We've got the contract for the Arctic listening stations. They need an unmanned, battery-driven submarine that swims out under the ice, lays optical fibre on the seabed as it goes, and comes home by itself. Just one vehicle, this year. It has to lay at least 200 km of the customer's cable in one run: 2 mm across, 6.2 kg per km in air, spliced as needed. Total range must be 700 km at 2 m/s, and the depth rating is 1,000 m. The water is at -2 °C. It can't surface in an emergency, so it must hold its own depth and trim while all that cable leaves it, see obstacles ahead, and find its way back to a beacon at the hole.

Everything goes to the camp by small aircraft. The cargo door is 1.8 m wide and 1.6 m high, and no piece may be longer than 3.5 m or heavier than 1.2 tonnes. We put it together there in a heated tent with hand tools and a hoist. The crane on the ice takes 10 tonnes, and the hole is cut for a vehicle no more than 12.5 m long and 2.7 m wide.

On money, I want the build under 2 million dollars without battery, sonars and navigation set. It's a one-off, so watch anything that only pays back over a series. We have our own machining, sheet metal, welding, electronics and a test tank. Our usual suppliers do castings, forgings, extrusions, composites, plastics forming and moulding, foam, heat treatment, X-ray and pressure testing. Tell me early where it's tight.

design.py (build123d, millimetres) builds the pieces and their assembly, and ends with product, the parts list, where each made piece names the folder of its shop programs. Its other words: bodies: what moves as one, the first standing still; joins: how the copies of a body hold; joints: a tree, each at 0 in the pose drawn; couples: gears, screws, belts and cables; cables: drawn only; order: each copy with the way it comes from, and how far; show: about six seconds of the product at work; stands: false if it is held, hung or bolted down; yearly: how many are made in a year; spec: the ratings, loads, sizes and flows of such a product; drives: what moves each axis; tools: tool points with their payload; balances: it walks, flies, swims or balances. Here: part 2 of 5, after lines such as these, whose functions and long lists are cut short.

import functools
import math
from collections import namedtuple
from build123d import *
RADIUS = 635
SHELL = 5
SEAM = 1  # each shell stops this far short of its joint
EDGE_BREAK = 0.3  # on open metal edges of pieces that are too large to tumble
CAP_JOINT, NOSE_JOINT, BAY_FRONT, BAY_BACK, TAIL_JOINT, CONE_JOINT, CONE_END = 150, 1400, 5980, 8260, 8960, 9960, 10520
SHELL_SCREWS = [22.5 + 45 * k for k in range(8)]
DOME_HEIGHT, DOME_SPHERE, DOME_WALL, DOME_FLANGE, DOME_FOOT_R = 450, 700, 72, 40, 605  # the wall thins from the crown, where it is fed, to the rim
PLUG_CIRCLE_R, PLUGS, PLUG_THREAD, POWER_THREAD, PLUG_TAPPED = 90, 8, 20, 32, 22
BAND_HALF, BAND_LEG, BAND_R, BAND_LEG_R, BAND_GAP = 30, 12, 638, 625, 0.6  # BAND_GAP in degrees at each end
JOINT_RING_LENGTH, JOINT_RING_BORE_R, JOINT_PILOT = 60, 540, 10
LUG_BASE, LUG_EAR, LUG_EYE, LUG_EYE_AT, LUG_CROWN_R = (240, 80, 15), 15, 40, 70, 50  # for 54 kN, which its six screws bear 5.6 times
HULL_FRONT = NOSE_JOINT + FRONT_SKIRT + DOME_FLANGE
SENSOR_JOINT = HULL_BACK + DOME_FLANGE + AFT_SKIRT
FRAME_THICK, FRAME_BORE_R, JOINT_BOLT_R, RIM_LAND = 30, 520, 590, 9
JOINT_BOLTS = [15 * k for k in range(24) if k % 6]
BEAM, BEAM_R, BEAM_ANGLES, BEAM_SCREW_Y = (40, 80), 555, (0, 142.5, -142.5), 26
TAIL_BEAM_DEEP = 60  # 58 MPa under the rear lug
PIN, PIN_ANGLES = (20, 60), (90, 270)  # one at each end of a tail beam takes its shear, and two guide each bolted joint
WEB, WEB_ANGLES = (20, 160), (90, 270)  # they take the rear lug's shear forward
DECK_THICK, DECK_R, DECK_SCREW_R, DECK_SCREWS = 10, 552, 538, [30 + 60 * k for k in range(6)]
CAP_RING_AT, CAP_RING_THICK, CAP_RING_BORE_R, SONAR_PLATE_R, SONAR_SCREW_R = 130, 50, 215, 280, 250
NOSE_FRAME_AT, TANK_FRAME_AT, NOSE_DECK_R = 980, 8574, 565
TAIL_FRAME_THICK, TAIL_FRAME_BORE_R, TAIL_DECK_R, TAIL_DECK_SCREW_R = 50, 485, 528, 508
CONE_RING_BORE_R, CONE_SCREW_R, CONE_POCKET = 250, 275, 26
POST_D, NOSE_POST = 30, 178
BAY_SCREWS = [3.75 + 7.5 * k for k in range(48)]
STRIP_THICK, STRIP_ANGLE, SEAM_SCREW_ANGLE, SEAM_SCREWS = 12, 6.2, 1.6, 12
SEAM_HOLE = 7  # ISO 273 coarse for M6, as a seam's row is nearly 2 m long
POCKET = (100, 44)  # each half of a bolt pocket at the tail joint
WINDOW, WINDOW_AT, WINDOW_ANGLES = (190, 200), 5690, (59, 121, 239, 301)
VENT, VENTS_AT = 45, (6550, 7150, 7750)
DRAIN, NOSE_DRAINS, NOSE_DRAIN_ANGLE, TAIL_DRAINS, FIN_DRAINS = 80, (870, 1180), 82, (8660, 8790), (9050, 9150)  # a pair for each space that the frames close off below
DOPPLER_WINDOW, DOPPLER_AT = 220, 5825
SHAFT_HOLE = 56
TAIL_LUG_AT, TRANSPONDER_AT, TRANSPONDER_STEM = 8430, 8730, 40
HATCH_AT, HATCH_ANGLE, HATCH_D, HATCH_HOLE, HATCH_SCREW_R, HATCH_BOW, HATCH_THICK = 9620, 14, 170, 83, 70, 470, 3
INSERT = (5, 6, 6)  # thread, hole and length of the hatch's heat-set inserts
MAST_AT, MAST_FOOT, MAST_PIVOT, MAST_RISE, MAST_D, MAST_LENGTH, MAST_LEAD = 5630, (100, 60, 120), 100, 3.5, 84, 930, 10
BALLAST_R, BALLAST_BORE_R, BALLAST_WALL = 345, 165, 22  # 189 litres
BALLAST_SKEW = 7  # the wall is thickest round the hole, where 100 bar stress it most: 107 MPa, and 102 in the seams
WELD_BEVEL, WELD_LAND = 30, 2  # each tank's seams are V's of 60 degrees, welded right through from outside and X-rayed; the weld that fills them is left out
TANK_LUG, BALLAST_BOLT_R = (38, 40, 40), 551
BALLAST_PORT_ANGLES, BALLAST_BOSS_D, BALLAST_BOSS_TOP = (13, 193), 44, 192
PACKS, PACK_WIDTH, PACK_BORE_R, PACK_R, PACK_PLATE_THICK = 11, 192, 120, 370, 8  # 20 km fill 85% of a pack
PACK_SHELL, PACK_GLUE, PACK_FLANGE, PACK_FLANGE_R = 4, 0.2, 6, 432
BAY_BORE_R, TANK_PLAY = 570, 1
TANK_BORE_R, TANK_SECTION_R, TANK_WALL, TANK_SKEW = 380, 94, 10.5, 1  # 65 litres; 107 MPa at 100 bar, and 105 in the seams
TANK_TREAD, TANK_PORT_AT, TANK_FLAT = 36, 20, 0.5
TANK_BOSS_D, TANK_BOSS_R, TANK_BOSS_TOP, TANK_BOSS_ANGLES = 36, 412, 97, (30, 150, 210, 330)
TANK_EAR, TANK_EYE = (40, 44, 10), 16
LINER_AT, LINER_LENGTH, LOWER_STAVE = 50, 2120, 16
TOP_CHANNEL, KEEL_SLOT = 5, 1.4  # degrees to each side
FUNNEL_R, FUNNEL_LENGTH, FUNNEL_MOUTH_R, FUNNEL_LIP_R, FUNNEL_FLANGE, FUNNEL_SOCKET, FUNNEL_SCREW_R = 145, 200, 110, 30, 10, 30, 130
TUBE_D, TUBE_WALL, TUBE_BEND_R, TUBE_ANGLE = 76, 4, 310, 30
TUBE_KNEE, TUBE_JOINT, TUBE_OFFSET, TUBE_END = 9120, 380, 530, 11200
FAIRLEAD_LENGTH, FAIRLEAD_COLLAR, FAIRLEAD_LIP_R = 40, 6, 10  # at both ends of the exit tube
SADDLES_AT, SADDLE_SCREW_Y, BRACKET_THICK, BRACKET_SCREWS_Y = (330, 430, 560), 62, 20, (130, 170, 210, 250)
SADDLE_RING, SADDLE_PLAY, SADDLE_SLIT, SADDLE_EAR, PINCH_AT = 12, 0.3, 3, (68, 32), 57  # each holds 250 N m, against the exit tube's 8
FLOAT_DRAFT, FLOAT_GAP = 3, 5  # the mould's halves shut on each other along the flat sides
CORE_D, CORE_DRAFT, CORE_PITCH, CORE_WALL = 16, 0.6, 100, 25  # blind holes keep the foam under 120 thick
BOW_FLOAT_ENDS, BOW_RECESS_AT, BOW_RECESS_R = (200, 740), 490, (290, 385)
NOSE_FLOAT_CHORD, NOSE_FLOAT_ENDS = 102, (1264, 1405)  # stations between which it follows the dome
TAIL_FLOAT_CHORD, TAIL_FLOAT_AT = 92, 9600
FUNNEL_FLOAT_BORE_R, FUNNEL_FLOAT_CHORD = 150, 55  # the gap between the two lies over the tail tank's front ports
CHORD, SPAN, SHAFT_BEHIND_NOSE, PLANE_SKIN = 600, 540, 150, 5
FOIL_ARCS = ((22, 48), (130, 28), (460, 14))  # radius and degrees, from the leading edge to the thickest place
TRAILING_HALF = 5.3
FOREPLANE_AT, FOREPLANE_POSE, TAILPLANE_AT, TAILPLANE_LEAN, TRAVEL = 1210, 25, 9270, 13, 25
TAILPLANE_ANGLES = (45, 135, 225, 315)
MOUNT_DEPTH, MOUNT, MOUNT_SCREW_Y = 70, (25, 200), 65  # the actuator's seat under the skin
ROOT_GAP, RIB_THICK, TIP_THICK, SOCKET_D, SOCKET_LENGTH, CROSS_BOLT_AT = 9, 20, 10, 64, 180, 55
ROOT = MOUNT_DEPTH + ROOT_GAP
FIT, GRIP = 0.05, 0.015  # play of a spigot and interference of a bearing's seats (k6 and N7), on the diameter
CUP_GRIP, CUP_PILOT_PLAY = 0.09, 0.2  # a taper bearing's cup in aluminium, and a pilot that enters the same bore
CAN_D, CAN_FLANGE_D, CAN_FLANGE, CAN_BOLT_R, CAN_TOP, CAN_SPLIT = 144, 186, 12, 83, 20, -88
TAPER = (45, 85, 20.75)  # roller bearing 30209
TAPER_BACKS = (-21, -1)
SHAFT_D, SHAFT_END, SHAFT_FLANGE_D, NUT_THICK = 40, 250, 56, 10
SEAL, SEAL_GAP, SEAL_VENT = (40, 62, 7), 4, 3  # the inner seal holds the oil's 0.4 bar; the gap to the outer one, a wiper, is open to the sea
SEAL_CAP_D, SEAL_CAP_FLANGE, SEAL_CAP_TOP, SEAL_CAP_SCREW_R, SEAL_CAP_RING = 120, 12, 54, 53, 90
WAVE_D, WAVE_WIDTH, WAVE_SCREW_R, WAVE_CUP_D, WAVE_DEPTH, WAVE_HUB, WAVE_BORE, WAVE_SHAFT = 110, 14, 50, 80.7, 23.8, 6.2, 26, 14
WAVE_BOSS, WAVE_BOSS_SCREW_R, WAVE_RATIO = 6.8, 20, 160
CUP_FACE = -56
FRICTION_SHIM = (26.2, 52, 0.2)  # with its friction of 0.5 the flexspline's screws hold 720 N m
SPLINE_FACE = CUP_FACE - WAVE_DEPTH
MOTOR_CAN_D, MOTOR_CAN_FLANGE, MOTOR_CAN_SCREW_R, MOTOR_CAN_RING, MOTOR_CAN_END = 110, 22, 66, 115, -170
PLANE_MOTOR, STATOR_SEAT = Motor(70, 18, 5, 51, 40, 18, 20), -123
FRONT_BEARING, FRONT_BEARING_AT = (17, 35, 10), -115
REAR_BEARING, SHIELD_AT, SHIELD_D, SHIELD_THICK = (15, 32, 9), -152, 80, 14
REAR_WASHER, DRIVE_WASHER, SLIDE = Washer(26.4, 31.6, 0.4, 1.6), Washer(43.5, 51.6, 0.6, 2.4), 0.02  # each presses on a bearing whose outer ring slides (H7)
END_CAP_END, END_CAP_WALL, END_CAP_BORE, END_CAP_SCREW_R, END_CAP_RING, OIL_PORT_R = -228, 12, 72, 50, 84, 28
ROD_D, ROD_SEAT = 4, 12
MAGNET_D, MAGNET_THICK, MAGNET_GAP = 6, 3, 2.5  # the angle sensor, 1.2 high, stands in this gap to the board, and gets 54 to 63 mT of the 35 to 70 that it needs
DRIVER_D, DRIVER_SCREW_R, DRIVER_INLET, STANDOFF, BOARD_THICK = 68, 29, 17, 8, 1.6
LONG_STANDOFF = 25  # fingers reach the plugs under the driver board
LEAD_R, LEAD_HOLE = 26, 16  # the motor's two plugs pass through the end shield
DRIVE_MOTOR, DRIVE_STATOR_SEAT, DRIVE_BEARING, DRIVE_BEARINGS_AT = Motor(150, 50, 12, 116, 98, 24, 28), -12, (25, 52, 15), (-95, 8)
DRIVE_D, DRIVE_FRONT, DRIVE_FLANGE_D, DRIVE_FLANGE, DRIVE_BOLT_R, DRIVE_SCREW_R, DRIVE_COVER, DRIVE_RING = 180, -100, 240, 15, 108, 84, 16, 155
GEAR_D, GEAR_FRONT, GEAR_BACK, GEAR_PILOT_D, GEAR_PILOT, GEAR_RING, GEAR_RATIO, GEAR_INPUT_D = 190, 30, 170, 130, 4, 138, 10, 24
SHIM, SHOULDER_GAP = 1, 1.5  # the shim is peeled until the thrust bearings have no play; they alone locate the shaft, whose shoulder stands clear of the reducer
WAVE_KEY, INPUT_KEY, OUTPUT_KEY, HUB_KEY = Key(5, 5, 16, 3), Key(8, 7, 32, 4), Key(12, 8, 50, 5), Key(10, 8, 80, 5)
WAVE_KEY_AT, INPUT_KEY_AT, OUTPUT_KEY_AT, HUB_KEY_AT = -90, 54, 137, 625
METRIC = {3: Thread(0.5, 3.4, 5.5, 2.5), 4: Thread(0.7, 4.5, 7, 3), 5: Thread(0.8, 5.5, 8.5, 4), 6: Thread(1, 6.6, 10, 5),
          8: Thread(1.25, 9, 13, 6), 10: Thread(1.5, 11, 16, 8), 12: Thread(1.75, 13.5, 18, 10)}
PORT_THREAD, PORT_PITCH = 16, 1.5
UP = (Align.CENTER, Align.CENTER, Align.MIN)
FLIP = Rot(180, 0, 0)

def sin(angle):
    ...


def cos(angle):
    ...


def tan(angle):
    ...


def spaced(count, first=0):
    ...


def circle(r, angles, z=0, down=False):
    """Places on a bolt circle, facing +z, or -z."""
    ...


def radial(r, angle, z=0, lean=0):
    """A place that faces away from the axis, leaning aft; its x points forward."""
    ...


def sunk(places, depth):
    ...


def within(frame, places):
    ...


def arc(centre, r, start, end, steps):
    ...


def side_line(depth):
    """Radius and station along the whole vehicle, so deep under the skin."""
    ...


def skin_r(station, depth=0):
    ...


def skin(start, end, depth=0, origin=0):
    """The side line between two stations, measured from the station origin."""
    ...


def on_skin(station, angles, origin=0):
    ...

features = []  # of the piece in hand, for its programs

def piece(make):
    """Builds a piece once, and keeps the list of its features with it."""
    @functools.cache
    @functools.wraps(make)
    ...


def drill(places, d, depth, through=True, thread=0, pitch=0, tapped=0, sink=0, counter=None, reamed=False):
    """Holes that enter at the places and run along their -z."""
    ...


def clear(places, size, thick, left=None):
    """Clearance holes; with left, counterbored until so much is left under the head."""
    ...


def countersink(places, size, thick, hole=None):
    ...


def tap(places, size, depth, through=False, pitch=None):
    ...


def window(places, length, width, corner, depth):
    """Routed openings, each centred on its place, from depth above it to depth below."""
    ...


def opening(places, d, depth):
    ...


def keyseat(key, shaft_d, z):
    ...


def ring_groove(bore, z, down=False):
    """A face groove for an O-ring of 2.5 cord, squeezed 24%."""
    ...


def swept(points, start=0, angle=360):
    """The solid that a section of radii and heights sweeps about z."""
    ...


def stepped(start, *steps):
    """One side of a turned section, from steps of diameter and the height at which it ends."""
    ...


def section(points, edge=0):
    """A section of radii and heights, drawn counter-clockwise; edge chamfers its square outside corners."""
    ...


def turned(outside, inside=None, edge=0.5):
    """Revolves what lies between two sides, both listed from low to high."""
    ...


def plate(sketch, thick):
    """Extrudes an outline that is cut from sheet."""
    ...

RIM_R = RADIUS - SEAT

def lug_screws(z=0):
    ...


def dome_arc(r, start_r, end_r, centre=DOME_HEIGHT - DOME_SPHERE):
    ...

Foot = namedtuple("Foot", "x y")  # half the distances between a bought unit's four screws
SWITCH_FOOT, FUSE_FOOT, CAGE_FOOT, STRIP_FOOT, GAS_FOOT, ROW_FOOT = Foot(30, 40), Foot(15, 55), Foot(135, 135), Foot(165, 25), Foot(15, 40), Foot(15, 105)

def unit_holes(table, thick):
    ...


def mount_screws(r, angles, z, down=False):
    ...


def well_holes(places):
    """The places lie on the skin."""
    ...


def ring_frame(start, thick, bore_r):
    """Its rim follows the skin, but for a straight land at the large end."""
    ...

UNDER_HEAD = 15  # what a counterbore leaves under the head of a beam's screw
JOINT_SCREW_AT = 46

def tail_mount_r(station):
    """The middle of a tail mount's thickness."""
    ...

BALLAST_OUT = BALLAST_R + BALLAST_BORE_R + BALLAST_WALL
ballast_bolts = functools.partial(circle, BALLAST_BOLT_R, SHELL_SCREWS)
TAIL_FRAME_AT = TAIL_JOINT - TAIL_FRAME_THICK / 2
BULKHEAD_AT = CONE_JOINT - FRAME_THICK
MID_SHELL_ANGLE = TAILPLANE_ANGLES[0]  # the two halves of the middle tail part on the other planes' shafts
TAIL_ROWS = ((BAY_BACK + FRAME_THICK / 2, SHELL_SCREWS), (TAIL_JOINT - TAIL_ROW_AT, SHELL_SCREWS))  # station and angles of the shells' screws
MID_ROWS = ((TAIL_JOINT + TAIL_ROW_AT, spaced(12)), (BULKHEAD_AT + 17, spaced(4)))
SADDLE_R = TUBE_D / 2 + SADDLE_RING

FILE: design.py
BRACKET_X = -SADDLE_R - BRACKET_THICK
bracket_screws = [Pos(BRACKET_X + BRACKET_THICK / 2, y, 0) for y in BRACKET_SCREWS_Y]


@piece
def make_motor_bulkhead():
    with BuildPart() as part:
        ring_frame(BULKHEAD_AT, FRAME_THICK, DRIVE_D / 2 + 0.1)
        opening(circle(195, [270], FRAME_THICK / 2), 90, FRAME_THICK / 2)
        clear(mount_screws(tail_mount_r(BULKHEAD_AT), TAILPLANE_ANGLES, FRAME_THICK) + sunk(bracket_screws, -FRAME_THICK), 10, FRAME_THICK, UNDER_HEAD)
        tap(circle(DRIVE_BOLT_R, spaced(6), FRAME_THICK), 8, 18)
        tap(circle(CONE_SCREW_R, TAILPLANE_ANGLES, FRAME_THICK), 10, FRAME_THICK, True)
        well_holes(on_skin(*MID_ROWS[1], BULKHEAD_AT))
    return part.part


@piece
def make_cone_ring():
    with BuildPart() as part:
        ring_frame(CONE_JOINT, FRAME_THICK, CONE_RING_BORE_R)
        clear(circle(CONE_SCREW_R, TAILPLANE_ANGLES, FRAME_THICK), 10, FRAME_THICK)
    return part.part


BEAM_SPANS = {"nose": (NOSE_FRAME_AT + FRAME_THICK, NOSE_JOINT - JOINT_RING_LENGTH), "sensor": (SENSOR_JOINT + JOINT_RING_LENGTH, BAY_FRONT - FRAME_THICK),
              "tail": (BAY_BACK + FRAME_THICK, TANK_FRAME_AT)}
PACK_PITCH = 2 * TANK_BOSS_TOP + PACK_FLANGE + 0.05  # each pack's flange lies between the bosses of two tanks, however much has been laid
PACKS_AT = [BAY_BACK - FRAME_THICK - PACK_PLATE_THICK + TANK_BOSS_TOP - (PACKS - k) * PACK_PITCH for k in range(PACKS)]
mast_screws = [Pos(x, 0, 0) for x in (-35, 35)]


def beam_length(span):
    return BEAM_SPANS[span][1] - BEAM_SPANS[span][0]


def on_beam(span, station):
    return radial(BEAM[0] / 2, 0, station - BEAM_SPANS[span][0])


def beam_ends(span):
    return [FLIP, Pos(0, 0, beam_length(span))]


def beam(span, deep=BEAM[0]):
    with Locations(((BEAM[0] - deep) / 2, 0, 0)):
        Box(deep, BEAM[1], beam_length(span), align=UP)
    tap([Pos(0, y, 0) * end for y in (-BEAM_SCREW_Y, BEAM_SCREW_Y) for end in beam_ends(span)], 10, 23)


@piece
def make_nose_beam():
    with BuildPart() as part:
        beam("nose")
    return part.part


@piece
def make_sensor_beam():
    with BuildPart() as part:
        beam("sensor")
        tap(within(on_beam("sensor", MAST_AT), mast_screws), 10, 23)
        drill([on_beam("sensor", MAST_AT)], MAST_LEAD, BEAM[0])
    return part.part


@piece
def make_tail_beam():
    with BuildPart() as part:
        beam("tail", TAIL_BEAM_DEEP)
        drill(beam_ends("tail"), PIN[0], PIN[1] - FRAME_THICK + 2, False, reamed=True)
        tap(within(on_beam("tail", TAIL_LUG_AT), lug_screws()), 12, 26)
    return part.part


@piece
def make_tail_web():
    length = beam_length("tail")
    with BuildPart() as part:
        Box(*WEB, length, align=UP)
        tap([Pos(0, y, 0) * end for y in (-MOUNT_SCREW_Y, MOUNT_SCREW_Y) for end in (FLIP, Pos(0, 0, length))], 10, 23)
    return part.part


def post(length):
    with BuildPart() as part:
        Cylinder(POST_D / 2, length, align=UP)
        tap([FLIP, Pos(0, 0, length)], 10, 25)
    return part.part


BALLAST_BELT = TANK_LUG[2] / 2  # half the width of the straight belt that a tank's lugs stand on
TAIL_TANK_AT, NOSE_TANK_AT = TANK_FRAME_AT + FRAME_THICK + BALLAST_BELT, NOSE_FRAME_AT - BALLAST_BELT
TAIL_POST = TAIL_FRAME_AT - TAIL_TANK_AT - BALLAST_BELT


@piece
def make_nose_post():
    return post(NOSE_POST)


@piece
def make_tail_post():
    return post(TAIL_POST)


PUMP_FOOT, BOTTLE_FOOT, BLOCK_FOOT, SONAR_FOOT, DOPPLER_FOOT = Foot(75, 75), Foot(58, 58), Foot(60, 105), Foot(90, 140), Foot(80, 120)
NOSE_DECK = [("Ballast pump", PUMP_FOOT, Pos(-180, 150, 0)), ("Valve block", BLOCK_FOOT, Pos(70, 150, 0) * Rot(0, 0, 90)), ("Compensator", BOTTLE_FOOT, Pos(150, -130, 0)),
             ("Homing receiver", BOTTLE_FOOT, Pos(-110, -170, 0))]
SENSOR_DECK = [("Doppler sonar", DOPPLER_FOOT, Pos(-390, 0, 0)), ("Tracking transponder", BOTTLE_FOOT, Pos(380, 0, 0)), ("Modem transducer", BOTTLE_FOOT, Pos(-215, 360, 0)),
               ("Depth sensor", SWITCH_FOOT, Pos(-215, -360, 0)), ("Umbilical socket", SWITCH_FOOT, Pos(230, 380, 0)), ("Enable plug", SWITCH_FOOT, Pos(230, -380, 0)),
               ("Junction box", BLOCK_FOOT, Pos(20, -390, 0) * Rot(0, 0, 90)), ("Compensator", BOTTLE_FOOT, Pos(340, -215, 0))]
TAIL_DECK = [("Ballast pump", PUMP_FOOT, Pos(-330, 0, 0)), ("Valve block", BLOCK_FOOT, Pos(0, -330, 0) * Rot(0, 0, 90)), ("Compensator", BOTTLE_FOOT, Pos(330, 0, 0)),
             ("Junction box", BLOCK_FOOT, Pos(0, 330, 0) * Rot(0, 0, 90))]
SONAR_PLATE = [("Obstacle sonar", SONAR_FOOT, Pos(0, 0, 0))]


def deck(r, screws, size, windows, table, thick=DECK_THICK):
    """A round plate; windows are diameter, radius and angles."""
    with BuildSketch(mode=Mode.PRIVATE) as outline:
        Circle(r)
        for place in screws:
            with Locations(place.position):
                Circle(METRIC[size].clear / 2, mode=Mode.SUBTRACT)
        for d, at, angles in windows:
            with Locations(*circle(at, angles)):
                Circle(d / 2, mode=Mode.SUBTRACT)
    plate(outline, thick)
    if table:
        unit_holes(table, thick)


@piece
def make_sonar_plate():
    with BuildPart() as part:
        deck(SONAR_PLATE_R, circle(SONAR_SCREW_R, spaced(4)), 8, [(110, 0, [0])], SONAR_PLATE)
    return part.part


@piece
def make_nose_deck():
    with BuildPart() as part:
        deck(NOSE_DECK_R, ballast_bolts(), 10, [(220, 410, spaced(6, 90 + BALLAST_PORT_ANGLES[0])), (120, 0, [0])], NOSE_DECK)
    return part.part


@piece
def make_sensor_deck():
    with BuildPart() as part:
        deck(DECK_R, circle(DECK_SCREW_R, DECK_SCREWS), 8, [(480, 0, [0])], SENSOR_DECK)
    return part.part


@piece
def make_tail_deck():
    with BuildPart() as part:
        deck(TAIL_DECK_R, circle(TAIL_DECK_SCREW_R, spaced(4)), 8, [(TUBE_D + 1, 0, [0]), (230, 340, TAILPLANE_ANGLES)], TAIL_DECK)
    return part.part


@piece
def make_pack_plate():
    with BuildPart() as part:
        deck(DECK_R, [], 8, [(2 * FUNNEL_MOUTH_R, 0, [0]), (250, 340, spaced(6))], [], PACK_PLATE_THICK)
        countersink(circle(DECK_SCREW_R, DECK_SCREWS, PACK_PLATE_THICK), 8, PACK_PLATE_THICK)
        tap(circle(FUNNEL_SCREW_R, spaced(4), PACK_PLATE_THICK), 8, PACK_PLATE_THICK, True)
    return part.part


# ================================================================ Shells

def half_shell(start, end, origin):
    """The half on the side of +x."""
    start, end = start + SEAM, end - SEAM
    add(swept(skin(start, end, 0, origin) + skin(start, end, SHELL, origin)[::-1], -90, 180))
    with Locations((SEAM, 0, (start + end) / 2 - origin)):
        Box(50, 3 * RADIUS, 2 * (end - start), align=(Align.MAX, Align.CENTER, Align.CENTER), mode=Mode.SUBTRACT)


def facing(angles, centre=0):
    """Those of the angles that lie on the half about centre, measured from it."""
    return [(a - centre + 180) % 360 - 180 for a in angles if cos(a - centre) > 0.05]


def plane_axis(station, angle, lean):
    """A plane's shaft where it leaves the skin."""
    return radial(skin_r(station), angle, station, lean)


@piece
def make_nose_cap():
    end = CAP_JOINT - SEAM
    outer, inner = ([(0, side_line(depth)[0][1])] + [p for p in side_line(depth) if p[1] < end - 1] + [(skin_r(end, depth), end)] for depth in (0, SHELL))
    with BuildPart() as part:
        add(swept(outer + inner[::-1]))
        countersink(on_skin(CAP_JOINT - 12, spaced(8)), 6, SHELL)
    return part.part


NOSE_ROWS = (CAP_JOINT + 10, NOSE_FRAME_AT + FRAME_THICK / 2 - 1, NOSE_JOINT - JOINT_SCREW_AT)


@piece
def make_nose_shell():
    with BuildPart() as part:
        half_shell(CAP_JOINT, NOSE_JOINT - BAND_HALF, 0)
        opening([plane_axis(FOREPLANE_AT, 0, 0)], SHAFT_HOLE, 10)
        opening([p for s in NOSE_DRAINS for p in on_skin(s, (-NOSE_DRAIN_ANGLE, NOSE_DRAIN_ANGLE))], DRAIN, 10)  # both halves are alike: the upper ones let air in
        countersink([p for s in NOSE_ROWS for p in on_skin(s, facing(SHELL_SCREWS))], 6, SHELL)
    return part.part


Gap = namedtuple("Gap", "angle width start end")  # an opening that is cut in the flat sheet; its width is measured along the curve


def rolled_shell(length, start, angle, gaps):
    def sector(inner, outer, z0, z1, first, sweep):
        return swept([(inner, z0), (outer, z0), (outer, z1), (inner, z1)], first, sweep)
    add(sector(RADIUS - SHELL, RADIUS, SEAM, length - SEAM, start, angle))
    for gap in gaps:
        sweep = math.degrees(gap.width / (RADIUS - SHELL / 2))
        add(sector(RADIUS - 2 * SHELL, RADIUS + SHELL, gap.start, gap.end, gap.angle - sweep / 2, sweep), mode=Mode.SUBTRACT)
    features.extend(gaps)


SENSOR_ROWS = (SENSOR_JOINT + JOINT_SCREW_AT, BAY_FRONT - FRAME_THICK / 2)
SENSOR_SEAM = 90
BAY_ROWS = (BAY_FRONT + FRAME_THICK / 2, BAY_BACK - FRAME_THICK / 2)
BAY_SWEEP = 179.8
SEAM_ROWS = [LINER_AT + LINER_LENGTH * (k + 0.5) / SEAM_SCREWS for k in range(SEAM_SCREWS)]  # from the bay's front
seam_screws = [radial(RADIUS, side * (90 - SEAM_SCREW_ANGLE), z) for side in (1, -1) for z in SEAM_ROWS]


def gap_at(angle, width, station, length, origin):
    return Gap(angle, width, station - length / 2 - origin, station + length / 2 - origin)


@piece
def make_sensor_shell():
    """It stretches over its two rings by the few tenths that they may be larger."""
    gaps = [gap_at(a, WINDOW[1], WINDOW_AT, WINDOW[0], SENSOR_JOINT) for a in WINDOW_ANGLES]
    gaps += [gap_at(180, DOPPLER_WINDOW, DOPPLER_AT, DOPPLER_WINDOW, SENSOR_JOINT), gap_at(0, MAST_FOOT[1] + 6, MAST_AT, MAST_FOOT[0] + 6, SENSOR_JOINT)]
    with BuildPart() as part:
        rolled_shell(BAY_FRONT - SENSOR_JOINT, SENSOR_SEAM + 0.02, 359.96, gaps)
        countersink([p for s in SENSOR_ROWS for p in on_skin(s, SHELL_SCREWS, SENSOR_JOINT)], 6, SHELL)
    return part.part


@piece
def make_bay_shell():
    """Top and bottom are alike: the square holes vent the one and drain the other. The outer edges are broken by hand, before it is painted."""
    length = BAY_BACK - BAY_FRONT
    gaps = [Gap(a, POCKET[1], length - POCKET[0], length + 1) for a in facing(JOINT_BOLTS)] + [gap_at(0, VENT, s, VENT, BAY_FRONT) for s in VENTS_AT]
    with BuildPart() as part:
        rolled_shell(length, -BAY_SWEEP / 2, BAY_SWEEP, gaps)
        chamfer(part.faces().sort_by(SortBy.AREA)[-1].edges(), EDGE_BREAK)
        countersink([p for s in BAY_ROWS for p in on_skin(s, facing(BAY_SCREWS), BAY_FRONT)], 6, SHELL)
        countersink(seam_screws, 6, SHELL, SEAM_HOLE)
    return part.part


def curved_bar(outer, inner, angle):
    steps = math.ceil(angle / 1.5)
    return arc((0, 0), outer, -angle / 2, angle / 2, steps) + arc((0, 0), inner, angle / 2, -angle / 2, steps)


def prism(outline, length):
    with BuildSketch(mode=Mode.PRIVATE) as sketch:
        Polygon(*outline, align=None)
    extrude(sketch.sketch, length, dir=(0, 0, 1))


STRIP = curved_bar(RIM_R, RIM_R - STRIP_THICK, STRIP_ANGLE)


@piece
def make_seam_strip():
    """Joins the bay's two shells into one tube."""
    with BuildPart() as part:
        prism(STRIP, LINER_LENGTH)
        tap([radial(RIM_R, side * SEAM_SCREW_ANGLE, z - LINER_AT) for side in (1, -1) for z in SEAM_ROWS], 6, STRIP_THICK, True)
    return part.part


def tail_shell(top):
    with BuildPart() as part:
        half_shell(BAY_BACK, TAIL_JOINT, BAY_BACK)
        with Locations(*circle(RADIUS, facing(JOINT_BOLTS))):
            Box(30, POCKET[1], POCKET[0], align=UP, mode=Mode.SUBTRACT)
        if top:
            window([radial(skin_r(TAIL_LUG_AT), 0, TAIL_LUG_AT - BAY_BACK)], LUG_BASE[0] - 10, LUG_EAR + 9, 8, 14)
            opening(on_skin(TRANSPONDER_AT, [0], BAY_BACK), TRANSPONDER_STEM + 0.25, 10)
        else:
            opening([p for s in TAIL_DRAINS for p in on_skin(s, [0], BAY_BACK)], DRAIN, 10)
        countersink([p for s, angles in TAIL_ROWS for p in on_skin(s, facing(angles), BAY_BACK)], 6, SHELL)
    return part.part


@piece
def make_upper_tail_shell():
    return tail_shell(True)


@piece
def make_lower_tail_shell():
    return tail_shell(False)


def along_tube(distance):
    """A place on the tubes' slanted run, so far past the knee; its z points along the run and its x up."""
    return Pos(0, 0, TUBE_KNEE) * Rot(-TUBE_ANGLE, 0, 0) * Pos(0, 0, distance)


TUBE_EXIT = next(d for d in range(1000) if d * sin(TUBE_ANGLE) > skin_r(TUBE_KNEE + d * cos(TUBE_ANGLE), SHELL / 2))
hatch_place = on_skin(HATCH_AT, [HATCH_ANGLE])[0]


def hatch_screws(height):
    """Two along the crown and two across it, square to the hatch's curve, so far above its underside."""
    lean = math.degrees(HATCH_SCREW_R / HATCH_BOW)
    across = [Pos(0, 0, -HATCH_BOW) * Rot(side * lean, 0, 0) * Pos(0, 0, HATCH_BOW + height) for side in (-1, 1)]
    return [Pos(side * HATCH_SCREW_R, 0, height) for side in (-1, 1)] + across


def mid_shell(centre):
    own = Pos(0, 0, -TAIL_JOINT) * Rot(0, 0, -centre)
    with BuildPart() as part:
        half_shell(TAIL_JOINT, CONE_JOINT, TAIL_JOINT)
        opening([own * plane_axis(TAILPLANE_AT, centre + a, TAILPLANE_LEAN) for a in (-90, 0, 90)], SHAFT_HOLE, 10)
        if centre == MID_SHELL_ANGLE:
            opening([own * along_tube(TUBE_EXIT)], TUBE_D + 8, 48)
            opening([own * hatch_place], HATCH_HOLE, 14)
            drill(within(own * hatch_place, hatch_screws(0)), INSERT[1], SHELL + 2)
        else:
            opening([p for s in FIN_DRAINS for p in on_skin(s, [180 - centre], TAIL_JOINT)], DRAIN, 10)
        countersink([p for s, angles in MID_ROWS for p in on_skin(s, facing(angles, centre), TAIL_JOINT)], 6, SHELL)
    return part.part


@piece
def make_upper_fin_shell():
    return mid_shell(MID_SHELL_ANGLE)


@piece
def make_lower_fin_shell():
    return mid_shell(MID_SHELL_ANGLE + 180)


@piece
def make_tail_cone():
    pocket_at = next(s for s in range(CONE_JOINT, CONE_END) if skin_r(s, SHELL / 2) < CONE_SCREW_R)
    with BuildPart() as part:
        add(swept(skin(CONE_JOINT + SEAM, CONE_END, 0, CONE_JOINT) + skin(CONE_JOINT + SEAM, CONE_END, SHELL, CONE_JOINT)[::-1]))
        opening(circle(CONE_SCREW_R, TAILPLANE_ANGLES, pocket_at - CONE_JOINT), CONE_POCKET, 38)
    return part.part


@piece
def make_hatch():
    with BuildPart() as part:
        with Locations(Pos(0, 0, -HATCH_BOW) * Rot(0, 90, 0)):
            Cylinder(HATCH_BOW + HATCH_THICK, 2 * HATCH_D, rotation=(0, 0, 0))
            Cylinder(HATCH_BOW, 2 * HATCH_D, mode=Mode.SUBTRACT)
        Cylinder(HATCH_D / 2, 40, mode=Mode.INTERSECT)
        drill([Pos(0, 0, HATCH_THICK)], 24, HATCH_THICK)
        clear(hatch_screws(HATCH_THICK), 5, HATCH_THICK)
    return part.part


LINER_EDGE = 90 - STRIP_ANGLE / 2 - 0.4
STAVE_ANGLES = {"Upper stave": (LINER_EDGE - TOP_CHANNEL) / 2, "Lower stave": LOWER_STAVE}
STAVES_AT = {name: [LINER_EDGE - k * angle for k in (1.5, 0.5)] for name, angle in STAVE_ANGLES.items()}  # degrees to each side of a shell's middle
STAVES_AT["Lower stave"] += [KEEL_SLOT + k * LOWER_STAVE for k in (0.5, 1.5, 2.5)]  # the tail's cables lie in the channel between the two sets
STAVES = {name: curved_bar(RADIUS - SHELL - 0.1, BAY_BORE_R + 0.05, angle - 0.1) for name, angle in STAVE_ANGLES.items()}


def stave(name):
    with BuildPart() as part:
        prism(STAVES[name], LINER_LENGTH)
    return part.part


@piece
def make_upper_stave():
    return stave("Upper stave")


@piece
def make_lower_stave():
    return stave("Lower stave")


# The two sides of its section from the axis outward, how far from the axis it is cut off, and the degrees that it fills
Float = namedtuple("Float", "low high chord sweep", defaults=[180])


def float_wedge(shape):
    """The room within a float's flat sides, which have draft toward the low end."""
    top, turn = max(z for r, z in shape.high), 90 - shape.sweep / 2
    room = Solid.make_box(RADIUS, 3 * RADIUS, 4 * RADIUS).moved(Pos(shape.chord, 0, top) * Rot(0, -FLOAT_DRAFT, 0) * Pos(0, -1.5 * RADIUS, -2 * RADIUS))
    return room.moved(Rot(0, 0, turn)) & room.moved(Rot(0, 0, -turn)) if turn else room


def height_at(side, r):
    return next(a[1] + (b[1] - a[1]) * (r - a[0]) / (b[0] - a[0]) for a, b in zip(side, side[1:]) if a[0] <= r < b[0])


def cores(shape):
    """Rings of tapered holes that enter from the high side."""
    top, first = max(z for r, z in shape.high), max(shape.low[0][0], shape.chord) + CORE_PITCH * 0.65
    for r in range(round(first), round(shape.low[-1][0]) - 2 * CORE_WALL, round(CORE_PITCH * 0.8)):
        floor = max(height_at(shape.low, r + side * CORE_WALL) for side in (-1, 0, 1)) + 2 * CORE_WALL
        half = math.degrees(math.acos((shape.chord + 2 * CORE_WALL) / r)) - 90 + shape.sweep / 2
        count = math.ceil(2 * math.radians(half) * r / CORE_PITCH)
        if half > 0 and floor < height_at(shape.high, r) - CORE_WALL:
            pin = Solid.make_cone(CORE_D / 2, CORE_D / 2 + (top + 1 - floor) * tan(CORE_DRAFT), top + 1 - floor)
            yield from (pin.moved(p) for p in circle(r, [half * (2 * k / count - 1) for k in range(count + 1)], floor))


def float_block(shape):
    with BuildPart() as part:
        add(swept(shape.low + [p for p in shape.high[::-1] if p not in shape.low], -90, 180))
        add(float_wedge(shape), mode=Mode.INTERSECT)
        add(list(cores(shape)), mode=Mode.SUBTRACT)
    features.append(shape)
    return part.part


@piece
def make_bow_float():
    """Lines the upper half of a nose shell, and comes off with it."""
    (start, end), side = BOW_FLOAT_ENDS, skin(*BOW_FLOAT_ENDS, SHELL + 0.1)
    return float_block(Float([(0, start), *side], [(0, BOW_RECESS_AT), (BOW_RECESS_R[0], BOW_RECESS_AT), (BOW_RECESS_R[1], end), side[-1]], FLOAT_GAP, 90))


@piece
def make_nose_float():
    """Fills the room between tank and dome, over or under the actuators."""
    seat = NOSE_JOINT - JOINT_RING_LENGTH
    hollow = arc((BALLAST_R, NOSE_TANK_AT), BALLAST_BORE_R + BALLAST_WALL + FLOAT_GAP, 141, 33, 9)
    low = [*hollow, (BEAM_R - 7, hollow[-1][1]), (BEAM_R - 1, seat)]
    clear_r, centre = DOME_SPHERE + FLOAT_GAP, HULL_FRONT - DOME_HEIGHT + DOME_SPHERE
    dome = [(r, HULL_FRONT - z) for r, z in dome_arc(clear_r, *(math.sqrt(clear_r ** 2 - (centre - s) ** 2) for s in NOSE_FLOAT_ENDS))[::4]]
    high = [low[0], *dome, (JOINT_RING_BORE_R - 3, NOSE_FLOAT_ENDS[1]), (JOINT_RING_BORE_R - 1, seat), low[-1]]
    return float_block(Float(low, high, NOSE_FLOAT_CHORD))


@piece
def make_funnel_float():
    """Stands in the tail's front frame, and fills the room round the funnel up to the tank."""
    front, seat, rim_r = BAY_BACK + 2, BAY_BACK + FRAME_THICK, BEAM_R + BEAM[0] - TAIL_BEAM_DEEP - 2
    hollow = arc((BALLAST_R, TAIL_TANK_AT), BALLAST_BORE_R + BALLAST_WALL + FLOAT_GAP, 205, 335, 10)
    low = [(FUNNEL_FLOAT_BORE_R, front), (FRAME_BORE_R - 3, front), (FRAME_BORE_R - 2, seat), (rim_r - 5, seat), (rim_r, hollow[-1][1])]
    return float_block(Float(low, [low[0], (FUNNEL_FLOAT_BORE_R + 5, hollow[0][1]), *hollow, low[-1]], FUNNEL_FLOAT_CHORD))


@piece
def make_tail_float():
    """Stands on the motor bulkhead, between the mounts; z runs forward."""
    small, large = ((tail_mount_r(s) - MOUNT[0] / 2 - 2, BULKHEAD_AT - s) for s in (BULKHEAD_AT, TAIL_FLOAT_AT))
    return float_block(Float([(0, 0), small, large], [(0, large[1]), large], TAIL_FLOAT_CHORD))


MAST_TANG, MAST_FLOOR = 30, 50


@piece
def make_mast_foot():
    with BuildPart() as part:
        Box(*MAST_FOOT, align=UP)
        with Locations((0, 0, MAST_FLOOR + 20)):
            Box(2 * MAST_FOOT[0], MAST_TANG, MAST_FOOT[2], align=UP, mode=Mode.SUBTRACT)
        clear(sunk(mast_screws, -MAST_FLOOR - 20), 10, MAST_FLOOR + 20, MAST_FLOOR - 10)
        drill([Pos(0, 0, MAST_FLOOR + 20)], MAST_LEAD, MAST_FLOOR + 20)
        clear([Pos(0, MAST_FOOT[1] / 2, MAST_PIVOT) * Rot(-90, 0, 0)], 12, MAST_FOOT[1])
    return part.part


# ================================================================ Tanks and the fibre's way

def bosses(places, d, foot, top):
    """Cast with draft on a tank's wall."""
    cone = Solid.make_cone(d / 2 + (top - foot) * tan(3), d / 2, top - foot).moved(Pos(0, 0, foot))
    return [cone.moved(p) for p in places]


def weld_bevel(root_r, face_r):
    """What is cut from a wall's end: from the land at the inside, out through the wall's face."""
    way = math.copysign(1, face_r - root_r)
    land_r, clear_r = root_r + way * WELD_LAND, face_r + way * WELD_LAND
    return swept([(land_r, 0), (clear_r, 0), (clear_r, abs(clear_r - land_r) * tan(WELD_BEVEL))])


def tank_body(outside, inside, boss_cones):
    revolve(section(outside), Axis.Z)
    add(boss_cones)
    revolve(section(inside), Axis.Z, mode=Mode.SUBTRACT)
    add([weld_bevel(inside[end][0], outside[end][0]) for end in (0, -1)], mode=Mode.SUBTRACT)


def ballast_sides():
    outer_r = BALLAST_BORE_R + BALLAST_WALL
    crown = arc((BALLAST_R, 0), outer_r, 15, 165, 15)
    outside = [(BALLAST_OUT, 0), (BALLAST_OUT, BALLAST_BELT), *crown, (BALLAST_R - outer_r, crown[-1][1]), (BALLAST_R - outer_r, 0)]
    return outside, arc((BALLAST_R + BALLAST_SKEW, 0), BALLAST_BORE_R, 0, 180, 36)


def ballast_bosses(stock=0):
    return bosses(circle(BALLAST_R, BALLAST_PORT_ANGLES), BALLAST_BOSS_D, BALLAST_BORE_R + BALLAST_WALL / 2, BALLAST_BOSS_TOP + stock)


pipe_port, air_port = circle(BALLAST_R, BALLAST_PORT_ANGLES, BALLAST_BOSS_TOP)


@piece
def make_ballast_half():
    with BuildPart() as part:
        tank_body(*ballast_sides(), ballast_bosses())
        drill([pipe_port, air_port], PORT_THREAD - PORT_PITCH, BALLAST_BOSS_TOP - BALLAST_BORE_R + 2, True, PORT_THREAD, PORT_PITCH, 15)
    return part.part


@piece
def make_tank_lug():
    """Welded on outside the closed seam, so that no bolt passes through the tank."""
    with BuildPart() as part:
        Box(*TANK_LUG, align=(Align.MIN, Align.CENTER, Align.CENTER))
        clear([Pos(BALLAST_BOLT_R - BALLAST_OUT, 0, BALLAST_BELT)], 10, TANK_LUG[2])
    return part.part


TANK_R, TANK_RIM_R = TANK_BORE_R + TANK_SECTION_R, BAY_BORE_R - TANK_PLAY
tank_port = radial(TANK_RIM_R - TANK_FLAT, 0, TANK_PORT_AT)
tank_screws = functools.partial(circle, TANK_BOSS_R, TANK_BOSS_ANGLES)


def tank_sides():
    """Half a ring tank's round section from the rim to the bore, outside and inside; the outside has a tread to stand on."""
    crown = arc((TANK_R, 0), TANK_SECTION_R, 0, 180, 12)[3:]
    return [(TANK_RIM_R, 0), (TANK_RIM_R, TANK_TREAD), *crown], arc((TANK_R + TANK_SKEW, 0), TANK_SECTION_R - TANK_WALL, 0, 180, 24)


def tank_bosses(stock=0):
    return bosses(tank_screws(), TANK_BOSS_D, TANK_TREAD, TANK_BOSS_TOP + stock)

@piece
def make_ring_tank_half():
    """Its tread, bosses and port are machined after the halves are welded and heat-treated."""
    with BuildPart() as part:
        tank_body(*tank_sides(), tank_bosses())
        with Locations(tank_port):  # the flat for the port's seal
            Box(2 * TANK_TREAD, 2 * TANK_TREAD, 2 * TANK_FLAT, align=UP, mode=Mode.SUBTRACT)
        tap([tank_port], PORT_THREAD, TANK_WALL + 8, True, PORT_PITCH)
        tap(tank_screws(TANK_BOSS_TOP), 8, 16)
    return part.part


@piece
def make_tank_ear():
    """A tank with its pack, 185 kg, hangs from it; y = 0 stands on the tread."""
    wide, high, thick = TANK_EAR
    with BuildPart() as part:
        with BuildSketch(mode=Mode.PRIVATE) as outline:
            Rectangle(wide, high - wide / 2, align=(Align.CENTER, Align.MIN))
            with Locations((0, high - wide / 2)):
                Circle(wide / 2)
                Circle(TANK_EYE / 2, mode=Mode.SUBTRACT)
        plate(outline, thick)
    return part.part


@piece
def make_funnel():
    """Its round lip stands through the plate, so that the fibre meets no edge."""
    throat, neck, front = TUBE_D / 2 - TUBE_WALL - 1, FUNNEL_LENGTH - FUNNEL_SOCKET, -PACK_PLATE_THICK - 0.5
    lip = arc((FUNNEL_MOUTH_R - 4, front + FUNNEL_LIP_R), FUNNEL_LIP_R, 270, 198, 6)
    outside = stepped(front, (2 * FUNNEL_MOUTH_R - 1, 0), (2 * FUNNEL_R, FUNNEL_FLANGE))
    with BuildPart() as part:
        turned(outside + [(FUNNEL_MOUTH_R - 15, FUNNEL_FLANGE), (TUBE_D / 2 + 14, neck - 20), (TUBE_D / 2 + 14, FUNNEL_LENGTH)],
               lip + [(throat, neck - 15), (throat, neck), (TUBE_D / 2 + 0.4, neck), (TUBE_D / 2 + 0.4, FUNNEL_LENGTH)], 1)
        clear(circle(FUNNEL_SCREW_R, spaced(4), FUNNEL_FLANGE), 8, FUNNEL_FLANGE)
    return part.part


TUBE_START = BAY_BACK - FRAME_THICK + FUNNEL_LENGTH - FUNNEL_SOCKET + 1
TUBE_TANGENT = TUBE_BEND_R * tan(TUBE_ANGLE / 2)
TUBE_SLANT = TUBE_OFFSET / sin(TUBE_ANGLE)
GUIDE_LEGS = (TUBE_KNEE - TUBE_START - TUBE_TANGENT, TUBE_JOINT - TUBE_TANGENT - 0.5)
EXIT_LEGS = (TUBE_SLANT - TUBE_JOINT - FAIRLEAD_COLLAR - TUBE_TANGENT, TUBE_END - FAIRLEAD_COLLAR - TUBE_KNEE - TUBE_SLANT * cos(TUBE_ANGLE) - TUBE_TANGENT)


def bent_tube(legs):
    """It starts along z and bends toward +y."""
    with BuildPart() as part:
        with BuildLine(Plane.YZ) as path:
            first = Line((0, 0), (0, legs[0]))
            bend = JernArc(first @ 1, first % 1, TUBE_BEND_R, -TUBE_ANGLE)
            Line((TUBE_BEND_R * (1 - cos(TUBE_ANGLE)), legs[0] + TUBE_BEND_R * sin(TUBE_ANGLE)),
                 (TUBE_BEND_R * (1 - cos(TUBE_ANGLE)) + legs[1] * sin(TUBE_ANGLE), legs[0] + TUBE_BEND_R * sin(TUBE_ANGLE) + legs[1] * cos(TUBE_ANGLE)))
        with BuildSketch():
            Circle(TUBE_D / 2)
            Circle(TUBE_D / 2 - TUBE_WALL, mode=Mode.SUBTRACT)
        sweep(path=path.line)
    return part.part


@piece
def make_guide_tube():
    return bent_tube(GUIDE_LEGS)


@piece
def make_exit_tube():
    return bent_tube(EXIT_LEGS)


FAIRLEAD_THROAT_R = TUBE_D / 2 - 1 - FAIRLEAD_LIP_R


@piece
def make_fairlead():
    """A round lip keeps the fibre off the tube's sawn end; z = 0 at its own."""
    bore = TUBE_D - 2 * TUBE_WALL
    with BuildPart() as part:
        turned(stepped(-FAIRLEAD_LENGTH, (bore - 0.2, -FAIRLEAD_COLLAR), (TUBE_D, 0)),
               [(bore / 2 - 1.5, -FAIRLEAD_LENGTH), *arc((FAIRLEAD_THROAT_R + FAIRLEAD_LIP_R, -FAIRLEAD_LIP_R), FAIRLEAD_LIP_R, 180, 90, 6)], 0.3)
    return part.part


bracket_place = Pos(BRACKET_X, 0, BULKHEAD_AT) * Rot(0, 90, 0)  # its x points forward, its z up
SADDLE_FOOT = 15
saddle_screws = [Pos(-SADDLE_R, y, 0) * Rot(0, 90, 0) for y in (-SADDLE_SCREW_Y, SADDLE_SCREW_Y)]
pinch_screw = Pos(PINCH_AT, -SADDLE_EAR[1] / 2, 0) * Rot(90, 0, 0)  # reached from starboard, between the floats


@piece
def make_tube_bracket():
    own = bracket_place.inverse()
    side = SADDLE_SCREW_Y + 15
    seat = [(own * along_tube(d) * Pos(0, y, 0)).position for d, y in ((SADDLES_AT[-1] + 25, side), (SADDLES_AT[0] - 25, side), (SADDLES_AT[0] - 25, -side))]
    with BuildPart() as part:
        with BuildSketch(mode=Mode.PRIVATE) as outline:
            Polygon((0, BRACKET_SCREWS_Y[0] - 30), (0, BRACKET_SCREWS_Y[-1] + 30), *[(p.X, p.Y) for p in seat], align=None)
        plate(outline, BRACKET_THICK)
        tap([own * along_tube(d) * p for d in SADDLES_AT for p in saddle_screws], 8, BRACKET_THICK, True)
        tap(within(own * Pos(0, 0, BULKHEAD_AT), bracket_screws), 10, 23)
    return part.part


@piece
def make_tube_saddle():
    """A slit ring on a foot."""
    jaw, middle = (SADDLE_EAR[1] - SADDLE_SLIT) / 2, Pos(0, 0, BRACKET_THICK / 2)
    with BuildPart() as part:
        with BuildSketch(mode=Mode.PRIVATE) as outline:
            Circle(SADDLE_R)
            Rectangle(SADDLE_R, 2 * SADDLE_R, align=(Align.MAX, Align.CENTER))
            Rectangle(*SADDLE_EAR, align=(Align.MIN, Align.CENTER))
            with Locations((SADDLE_FOOT - SADDLE_R, 0)):
                Rectangle(SADDLE_FOOT, 2 * SADDLE_SCREW_Y + 22, align=(Align.MAX, Align.CENTER))
            Circle((TUBE_D + SADDLE_PLAY) / 2, mode=Mode.SUBTRACT)
            Rectangle(2 * SADDLE_R, SADDLE_SLIT, align=(Align.MIN, Align.CENTER), mode=Mode.SUBTRACT)
        plate(outline, BRACKET_THICK)
        clear(within(middle * Pos(SADDLE_FOOT, 0, 0), saddle_screws), 8, SADDLE_FOOT)
        clear([middle * pinch_screw], 8, jaw)
        tap([middle * Rot(180, 0, 0) * pinch_screw], 8, jaw, True)
    return part.part


# ================================================================ Planes

def foil(depth=0, short=0):
    """Start, middle and end of the arcs of one side of the section, so deep under its outside, ending short of the trailing edge."""
    arcs, x, y, slope = [], SHAFT_BEHIND_NOSE, 0, 0
    for r, turn in FOIL_ARCS:
        centre = (x - r * cos(slope), y - r * sin(slope))
        arcs.append(arc(centre, r - depth, slope, slope + turn, 2))
        slope += turn
        x, y = centre[0] + r * cos(slope), centre[1] + r * sin(slope)
    run, drop = x - SHAFT_BEHIND_NOSE + CHORD, y - TRAILING_HALF
    r = (run ** 2 + drop ** 2) / (2 * drop)
    return arcs + [arc((x, y - r), r - depth, 90, 90 + math.degrees(math.asin((run - short) / r)), 2)]


def foil_outline(depth=0, short=0):
    arcs = foil(depth, short)
    x, y = arcs[-1][-1]
    sides = [Edge.make_three_point_arc(*[(u, side * v) for u, v in points]) for side in (1, -1) for points in arcs]
    make_face([*sides, Edge.make_line((x, y), (x, -y))])


SKIN_SPAN = SPAN - TIP_THICK
cross_bolt = radial(SOCKET_D / 2, 90, CROSS_BOLT_AT)


def plane_skin(holed):
    outer, inner = foil(), foil(PLANE_SKIN)
    with BuildPart() as part:
        with BuildSketch():
            with BuildLine():
                for points in outer + inner:
                    ThreePointArc(*points)
                Line(outer[0][0], inner[0][0])
                Line(outer[-1][-1], inner[-1][-1])
            make_face()
        extrude(amount=SKIN_SPAN, dir=(0, 0, 1))
        if holed:
            drill([radial(outer[-1][0][1], 90, CROSS_BOLT_AT)], 18, PLANE_SKIN + 3)
    return part.part


@piece
def make_plane_skin():
    return plane_skin(False)


@piece
def make_holed_plane_skin():
    return plane_skin(True)


@piece
def make_plane_rib():
    with BuildPart() as part:
        with BuildSketch(mode=Mode.PRIVATE) as outline:
            foil_outline(PLANE_SKIN + 0.05, 15)
            Circle(SOCKET_D / 2 + 0.1, mode=Mode.SUBTRACT)
            for x, d in ((-100, 56), (-190, 36)):  # the plane floods through these
                with Locations((x, 0)):
                    Circle(d / 2, mode=Mode.SUBTRACT)
        plate(outline, RIB_THICK)
    return part.part


PLANE_CORE = SKIN_SPAN - RIB_THICK - SOCKET_LENGTH


@piece
def make_plane_core():
    """Foam between the outer two ribs backs the skins; its ends have draft from the middle plane."""
    draft = CHORD / 2 * tan(FLOAT_DRAFT)
    with BuildPart() as part:
        with BuildSketch():
            foil_outline(PLANE_SKIN + 0.05, 40)
        extrude(amount=PLANE_CORE, dir=(0, 0, 1))
        with BuildSketch(Plane.YZ):
            Polygon((0, 0), (CHORD / 2, draft), (CHORD / 2, PLANE_CORE - draft), (0, PLANE_CORE), (-CHORD / 2, PLANE_CORE - draft), (-CHORD / 2, draft), align=None)
        extrude(amount=CHORD, both=True, mode=Mode.INTERSECT)
    return part.part


@piece
def make_tip_plate():
    with BuildPart() as part:
        with BuildSketch(mode=Mode.PRIVATE) as outline:
            foil_outline()
        plate(outline, TIP_THICK)
    return part.part


@piece
def make_plane_socket():
    with BuildPart() as part:
        turned(stepped(0, (SOCKET_D, SOCKET_LENGTH)), stepped(0, (SHAFT_D, SOCKET_LENGTH)), 1)
        clear([cross_bolt], 10, (SOCKET_D - SHAFT_D) / 2 + 1, (SOCKET_D - SHAFT_D) / 2 - 3)
        tap([Rot(0, 0, 180) * cross_bolt], 10, (SOCKET_D - SHAFT_D) / 2 + 1, True)
    return part.part


def mount(front, back, lean):
    """z = 0 is the actuator's seat; front and back are the ends at half the thickness."""
    thick, wide = MOUNT
    skew = thick / 2 * tan(lean)
    with BuildPart() as part:
        with BuildSketch(Plane.XZ):
            Polygon((-back - skew, -thick), (front - skew, -thick), (front + skew, 0), (-back + skew, 0), align=None)
        extrude(amount=wide / 2, both=True)
        opening([Pos(0, 0, -thick / 2)], CAN_D + 0.2, thick / 2)
        tap(circle(CAN_BOLT_R, spaced(6)), 8, thick, True)
        ends = (Pos(front, 0, -thick / 2) * Rot(0, 90 + lean, 0), Pos(-back, 0, -thick / 2) * Rot(0, lean - 90, 0))
        tap([end * Pos(0, y, 0) for end in ends for y in (-MOUNT_SCREW_Y, MOUNT_SCREW_Y)], 10, 23)
    return part.part


FORE_MOUNT_ENDS = (FOREPLANE_AT - BEAM_SPANS["nose"][0], BEAM_SPANS["nose"][1] - FOREPLANE_AT)
TAIL_MOUNT_AT = TAILPLANE_AT - (MOUNT_DEPTH + MOUNT[0] / 2) * sin(TAILPLANE_LEAN)
TAIL_MOUNT_ENDS = tuple(run / cos(TAILPLANE_LEAN) for run in (TAIL_MOUNT_AT - TAIL_FRAME_AT - TAIL_FRAME_THICK, BULKHEAD_AT - TAIL_MOUNT_AT))


@piece
def make_fore_mount():
    return mount(*FORE_MOUNT_ENDS, 0)


@piece
def make_tail_mount():
    return mount(*TAIL_MOUNT_ENDS, TAILPLANE_LEAN)


# ================================================================ Plane actuator

SHAFT_SHOULDER, NUT_AT = TAPER_BACKS[0] - TAPER[2], TAPER_BACKS[1] + TAPER[2]
HUB_END = SPLINE_FACE - WAVE_WIDTH - WAVE_HUB
SHIELD_BACK = SHIELD_AT - SHIELD_THICK
ROTOR_OVER = 2  # the magnets stand out so far at each end of the stack
SEAL_SEAT = SEAL_CAP_TOP - 2 * SEAL[2] - SEAL_GAP - 1
SHAFT_FACE, DRIVER_AT = CUP_FACE + FRICTION_SHIM[2], SHIELD_BACK - LONG_STANDOFF
CUP_PILOT = 5
ROD_LENGTH = CUP_FACE - CUP_PILOT + ROD_SEAT - (DRIVER_AT + MAGNET_GAP + MAGNET_THICK)
cable_port, oil_port = (Pos(x, 0, END_CAP_END) * FLIP for x in (0, OIL_PORT_R))


@piece
def make_bearing_housing():
    with BuildPart() as part:
        turned(stepped(CAN_SPLIT, (CAN_D, 0), (CAN_FLANGE_D, CAN_FLANGE), (SEAL_CAP_D, CAN_TOP)),
               stepped(CAN_SPLIT, (WAVE_D, SPLINE_FACE), (TAPER[1] - CUP_GRIP, TAPER_BACKS[0]), (TAPER[1] - 8, TAPER_BACKS[1]), (TAPER[1] - CUP_GRIP, CAN_TOP)))
        ring_groove(SEAL_CAP_RING, CAN_TOP)
        ring_groove(MOTOR_CAN_RING, CAN_SPLIT, True)
        clear(circle(CAN_BOLT_R, spaced(6), CAN_FLANGE), 8, CAN_FLANGE)
        tap(circle(SEAL_CAP_SCREW_R, spaced(4), CAN_TOP), 5, 10)
        tap(circle(WAVE_SCREW_R, spaced(6), SPLINE_FACE, True), 5, 13)
        tap(circle(MOTOR_CAN_SCREW_R, spaced(4, 45), CAN_SPLIT, True), 5, 10)
    return part.part


def seal_vents(d, seal, seat):
    """Two holes lead the sea in between the seals, through a neck of that diameter."""
    drill([radial(d / 2, a, seat + seal[2] + SEAL_GAP / 2) for a in (45, 225)], SEAL_VENT, (d - seal[1]) / 2)


@piece
def make_seal_cap():
    flange, neck = CAN_TOP + SEAL_CAP_FLANGE, 88
    with BuildPart() as part:
        turned(stepped(CAN_TOP - 3, (TAPER[1] - CUP_PILOT_PLAY, CAN_TOP), (SEAL_CAP_D, flange), (neck, SEAL_CAP_TOP)),
               stepped(CAN_TOP - 3, (79, flange - 1), (SEAL[1] - 8, SEAL_SEAT), (SEAL[1], SEAL_CAP_TOP)))
        clear(circle(SEAL_CAP_SCREW_R, spaced(4), flange), 5, SEAL_CAP_FLANGE)
        seal_vents(neck, SEAL, SEAL_SEAT)
    return part.part


SHAFT_THREAD = (NUT_AT - 1, NUT_AT + NUT_THICK + 1)


@piece
def make_plane_shaft():
    with BuildPart() as part:
        turned(stepped(CUP_FACE - CUP_PILOT, (WAVE_BORE - 0.02, SHAFT_FACE), (SHAFT_FLANGE_D, SHAFT_SHOULDER), (TAPER[0] + GRIP, SHAFT_THREAD[0]), (TAPER[0], SHAFT_THREAD[1]),
                       (SHAFT_D, ROOT - 2), (SHAFT_D - FIT, SHAFT_END)), edge=0.8)
        tap(circle(WAVE_BOSS_SCREW_R, spaced(8), SHAFT_FACE, True), 5, 10.3)
        drill([Pos(0, 0, CUP_FACE - CUP_PILOT) * FLIP], ROD_D + 0.05, ROD_SEAT, False)
        drill([radial(SHAFT_D / 2, 90, ROOT + CROSS_BOLT_AT)], 10.1, SHAFT_D)
    return part.part


@piece
def make_motor_can():
    with BuildPart() as part:
        turned(stepped(MOTOR_CAN_END, (MOTOR_CAN_D, CAN_SPLIT - MOTOR_CAN_FLANGE), (CAN_D - 0.5, CAN_SPLIT)),
               stepped(MOTOR_CAN_END, (SHIELD_D, SHIELD_AT), (PLANE_MOTOR.d + FIT, STATOR_SEAT), (PLANE_MOTOR.d - 3, FRONT_BEARING_AT),
                       (FRONT_BEARING[1] - GRIP, FRONT_BEARING_AT + FRONT_BEARING[2]), (FRONT_BEARING[1] - 5, HUB_END - 2), (WAVE_D + FIT, CAN_SPLIT)))
        ring_groove(END_CAP_RING, MOTOR_CAN_END, True)
        clear(circle(MOTOR_CAN_SCREW_R, spaced(4, 45), CAN_SPLIT - MOTOR_CAN_FLANGE, True), 5, MOTOR_CAN_FLANGE)
        tap(circle(END_CAP_SCREW_R, spaced(4, 45), MOTOR_CAN_END, True), 5, 14)
    return part.part


@piece
def make_rotor_shaft():
    rotor_top, rotor_end = STATOR_SEAT + ROTOR_OVER, STATOR_SEAT - PLANE_MOTOR.stack - ROTOR_OVER
    start = SHIELD_AT - REAR_BEARING[2]
    with BuildPart() as part:
        turned(stepped(start, (REAR_BEARING[0] + GRIP / 2, SHIELD_AT), (19, rotor_end), (PLANE_MOTOR.bore - 0.04, rotor_top), (44, rotor_top + 3),
                       (21, FRONT_BEARING_AT), (FRONT_BEARING[0] + GRIP / 2, HUB_END), (WAVE_SHAFT - 0.03, SPLINE_FACE)), stepped(start, (ROD_D + 1, SPLINE_FACE)), 0.4)
        keyseat(WAVE_KEY, WAVE_SHAFT, WAVE_KEY_AT)
    return part.part


REAR_WASHER_AT = SHIELD_AT - REAR_BEARING[2] - REAR_WASHER.high


@piece
def make_end_shield():
    with BuildPart() as part:
        turned(stepped(SHIELD_BACK, (SHIELD_D - FIT, SHIELD_AT)), stepped(SHIELD_BACK, (REAR_BEARING[1] - 6, REAR_WASHER_AT), (REAR_BEARING[1] + SLIDE, SHIELD_AT)))
        tap(circle(DRIVER_SCREW_R, spaced(3, 90), SHIELD_BACK, True), 3, SHIELD_THICK, True)
        drill(circle(LEAD_R, (0, 180), SHIELD_BACK, True), LEAD_HOLE, SHIELD_THICK)
    return part.part


@piece
def make_end_cap():
    with BuildPart() as part:
        turned(stepped(END_CAP_END, (MOTOR_CAN_D, MOTOR_CAN_END), (SHIELD_D - FIT, SHIELD_BACK)),
               [(0, END_CAP_END), (0, END_CAP_END + END_CAP_WALL), *stepped(END_CAP_END + END_CAP_WALL, (END_CAP_BORE, SHIELD_BACK))])
        clear(circle(END_CAP_SCREW_R, spaced(4, 45), END_CAP_END, True), 5, MOTOR_CAN_END - END_CAP_END)
        tap([cable_port], PLUG_THREAD, END_CAP_WALL, True, PORT_PITCH)
        tap([oil_port], 10, END_CAP_WALL, True, 1)
    return part.part


@piece
def make_sensor_rod():
    """Carries the output's angle through the hollow rotor to the magnet at the board."""
    with BuildPart() as part:
        Cylinder(ROD_D / 2, ROD_LENGTH, align=UP)
    return part.part


driver_screws = circle(DRIVER_SCREW_R, spaced(3, -90))


@piece
def make_driver_board():
    with BuildPart() as part:
        Cylinder(DRIVER_D / 2, BOARD_THICK, align=UP)
        with Locations(*driver_screws):
            Hole(1.6)
        with Locations((0, DRIVER_INLET + 4.6)):  # the peg of the Micro-Fit inlet
            Hole(1.5)
    return part.part


# ================================================================ Propeller drive

DRIVE_PORTS = [Pos(x, 0, DRIVE_FRONT - DRIVE_COVER) * FLIP for x in (-54, 54)]  # cable and oil
COVER_PILOT, COVER_RELIEF = 6, 2
DRIVE_WASHER_AT = DRIVE_BEARINGS_AT[0] - DRIVE_WASHER.high
THRUST_FRONT = GEAR_BACK + GEAR_PILOT + SHIM
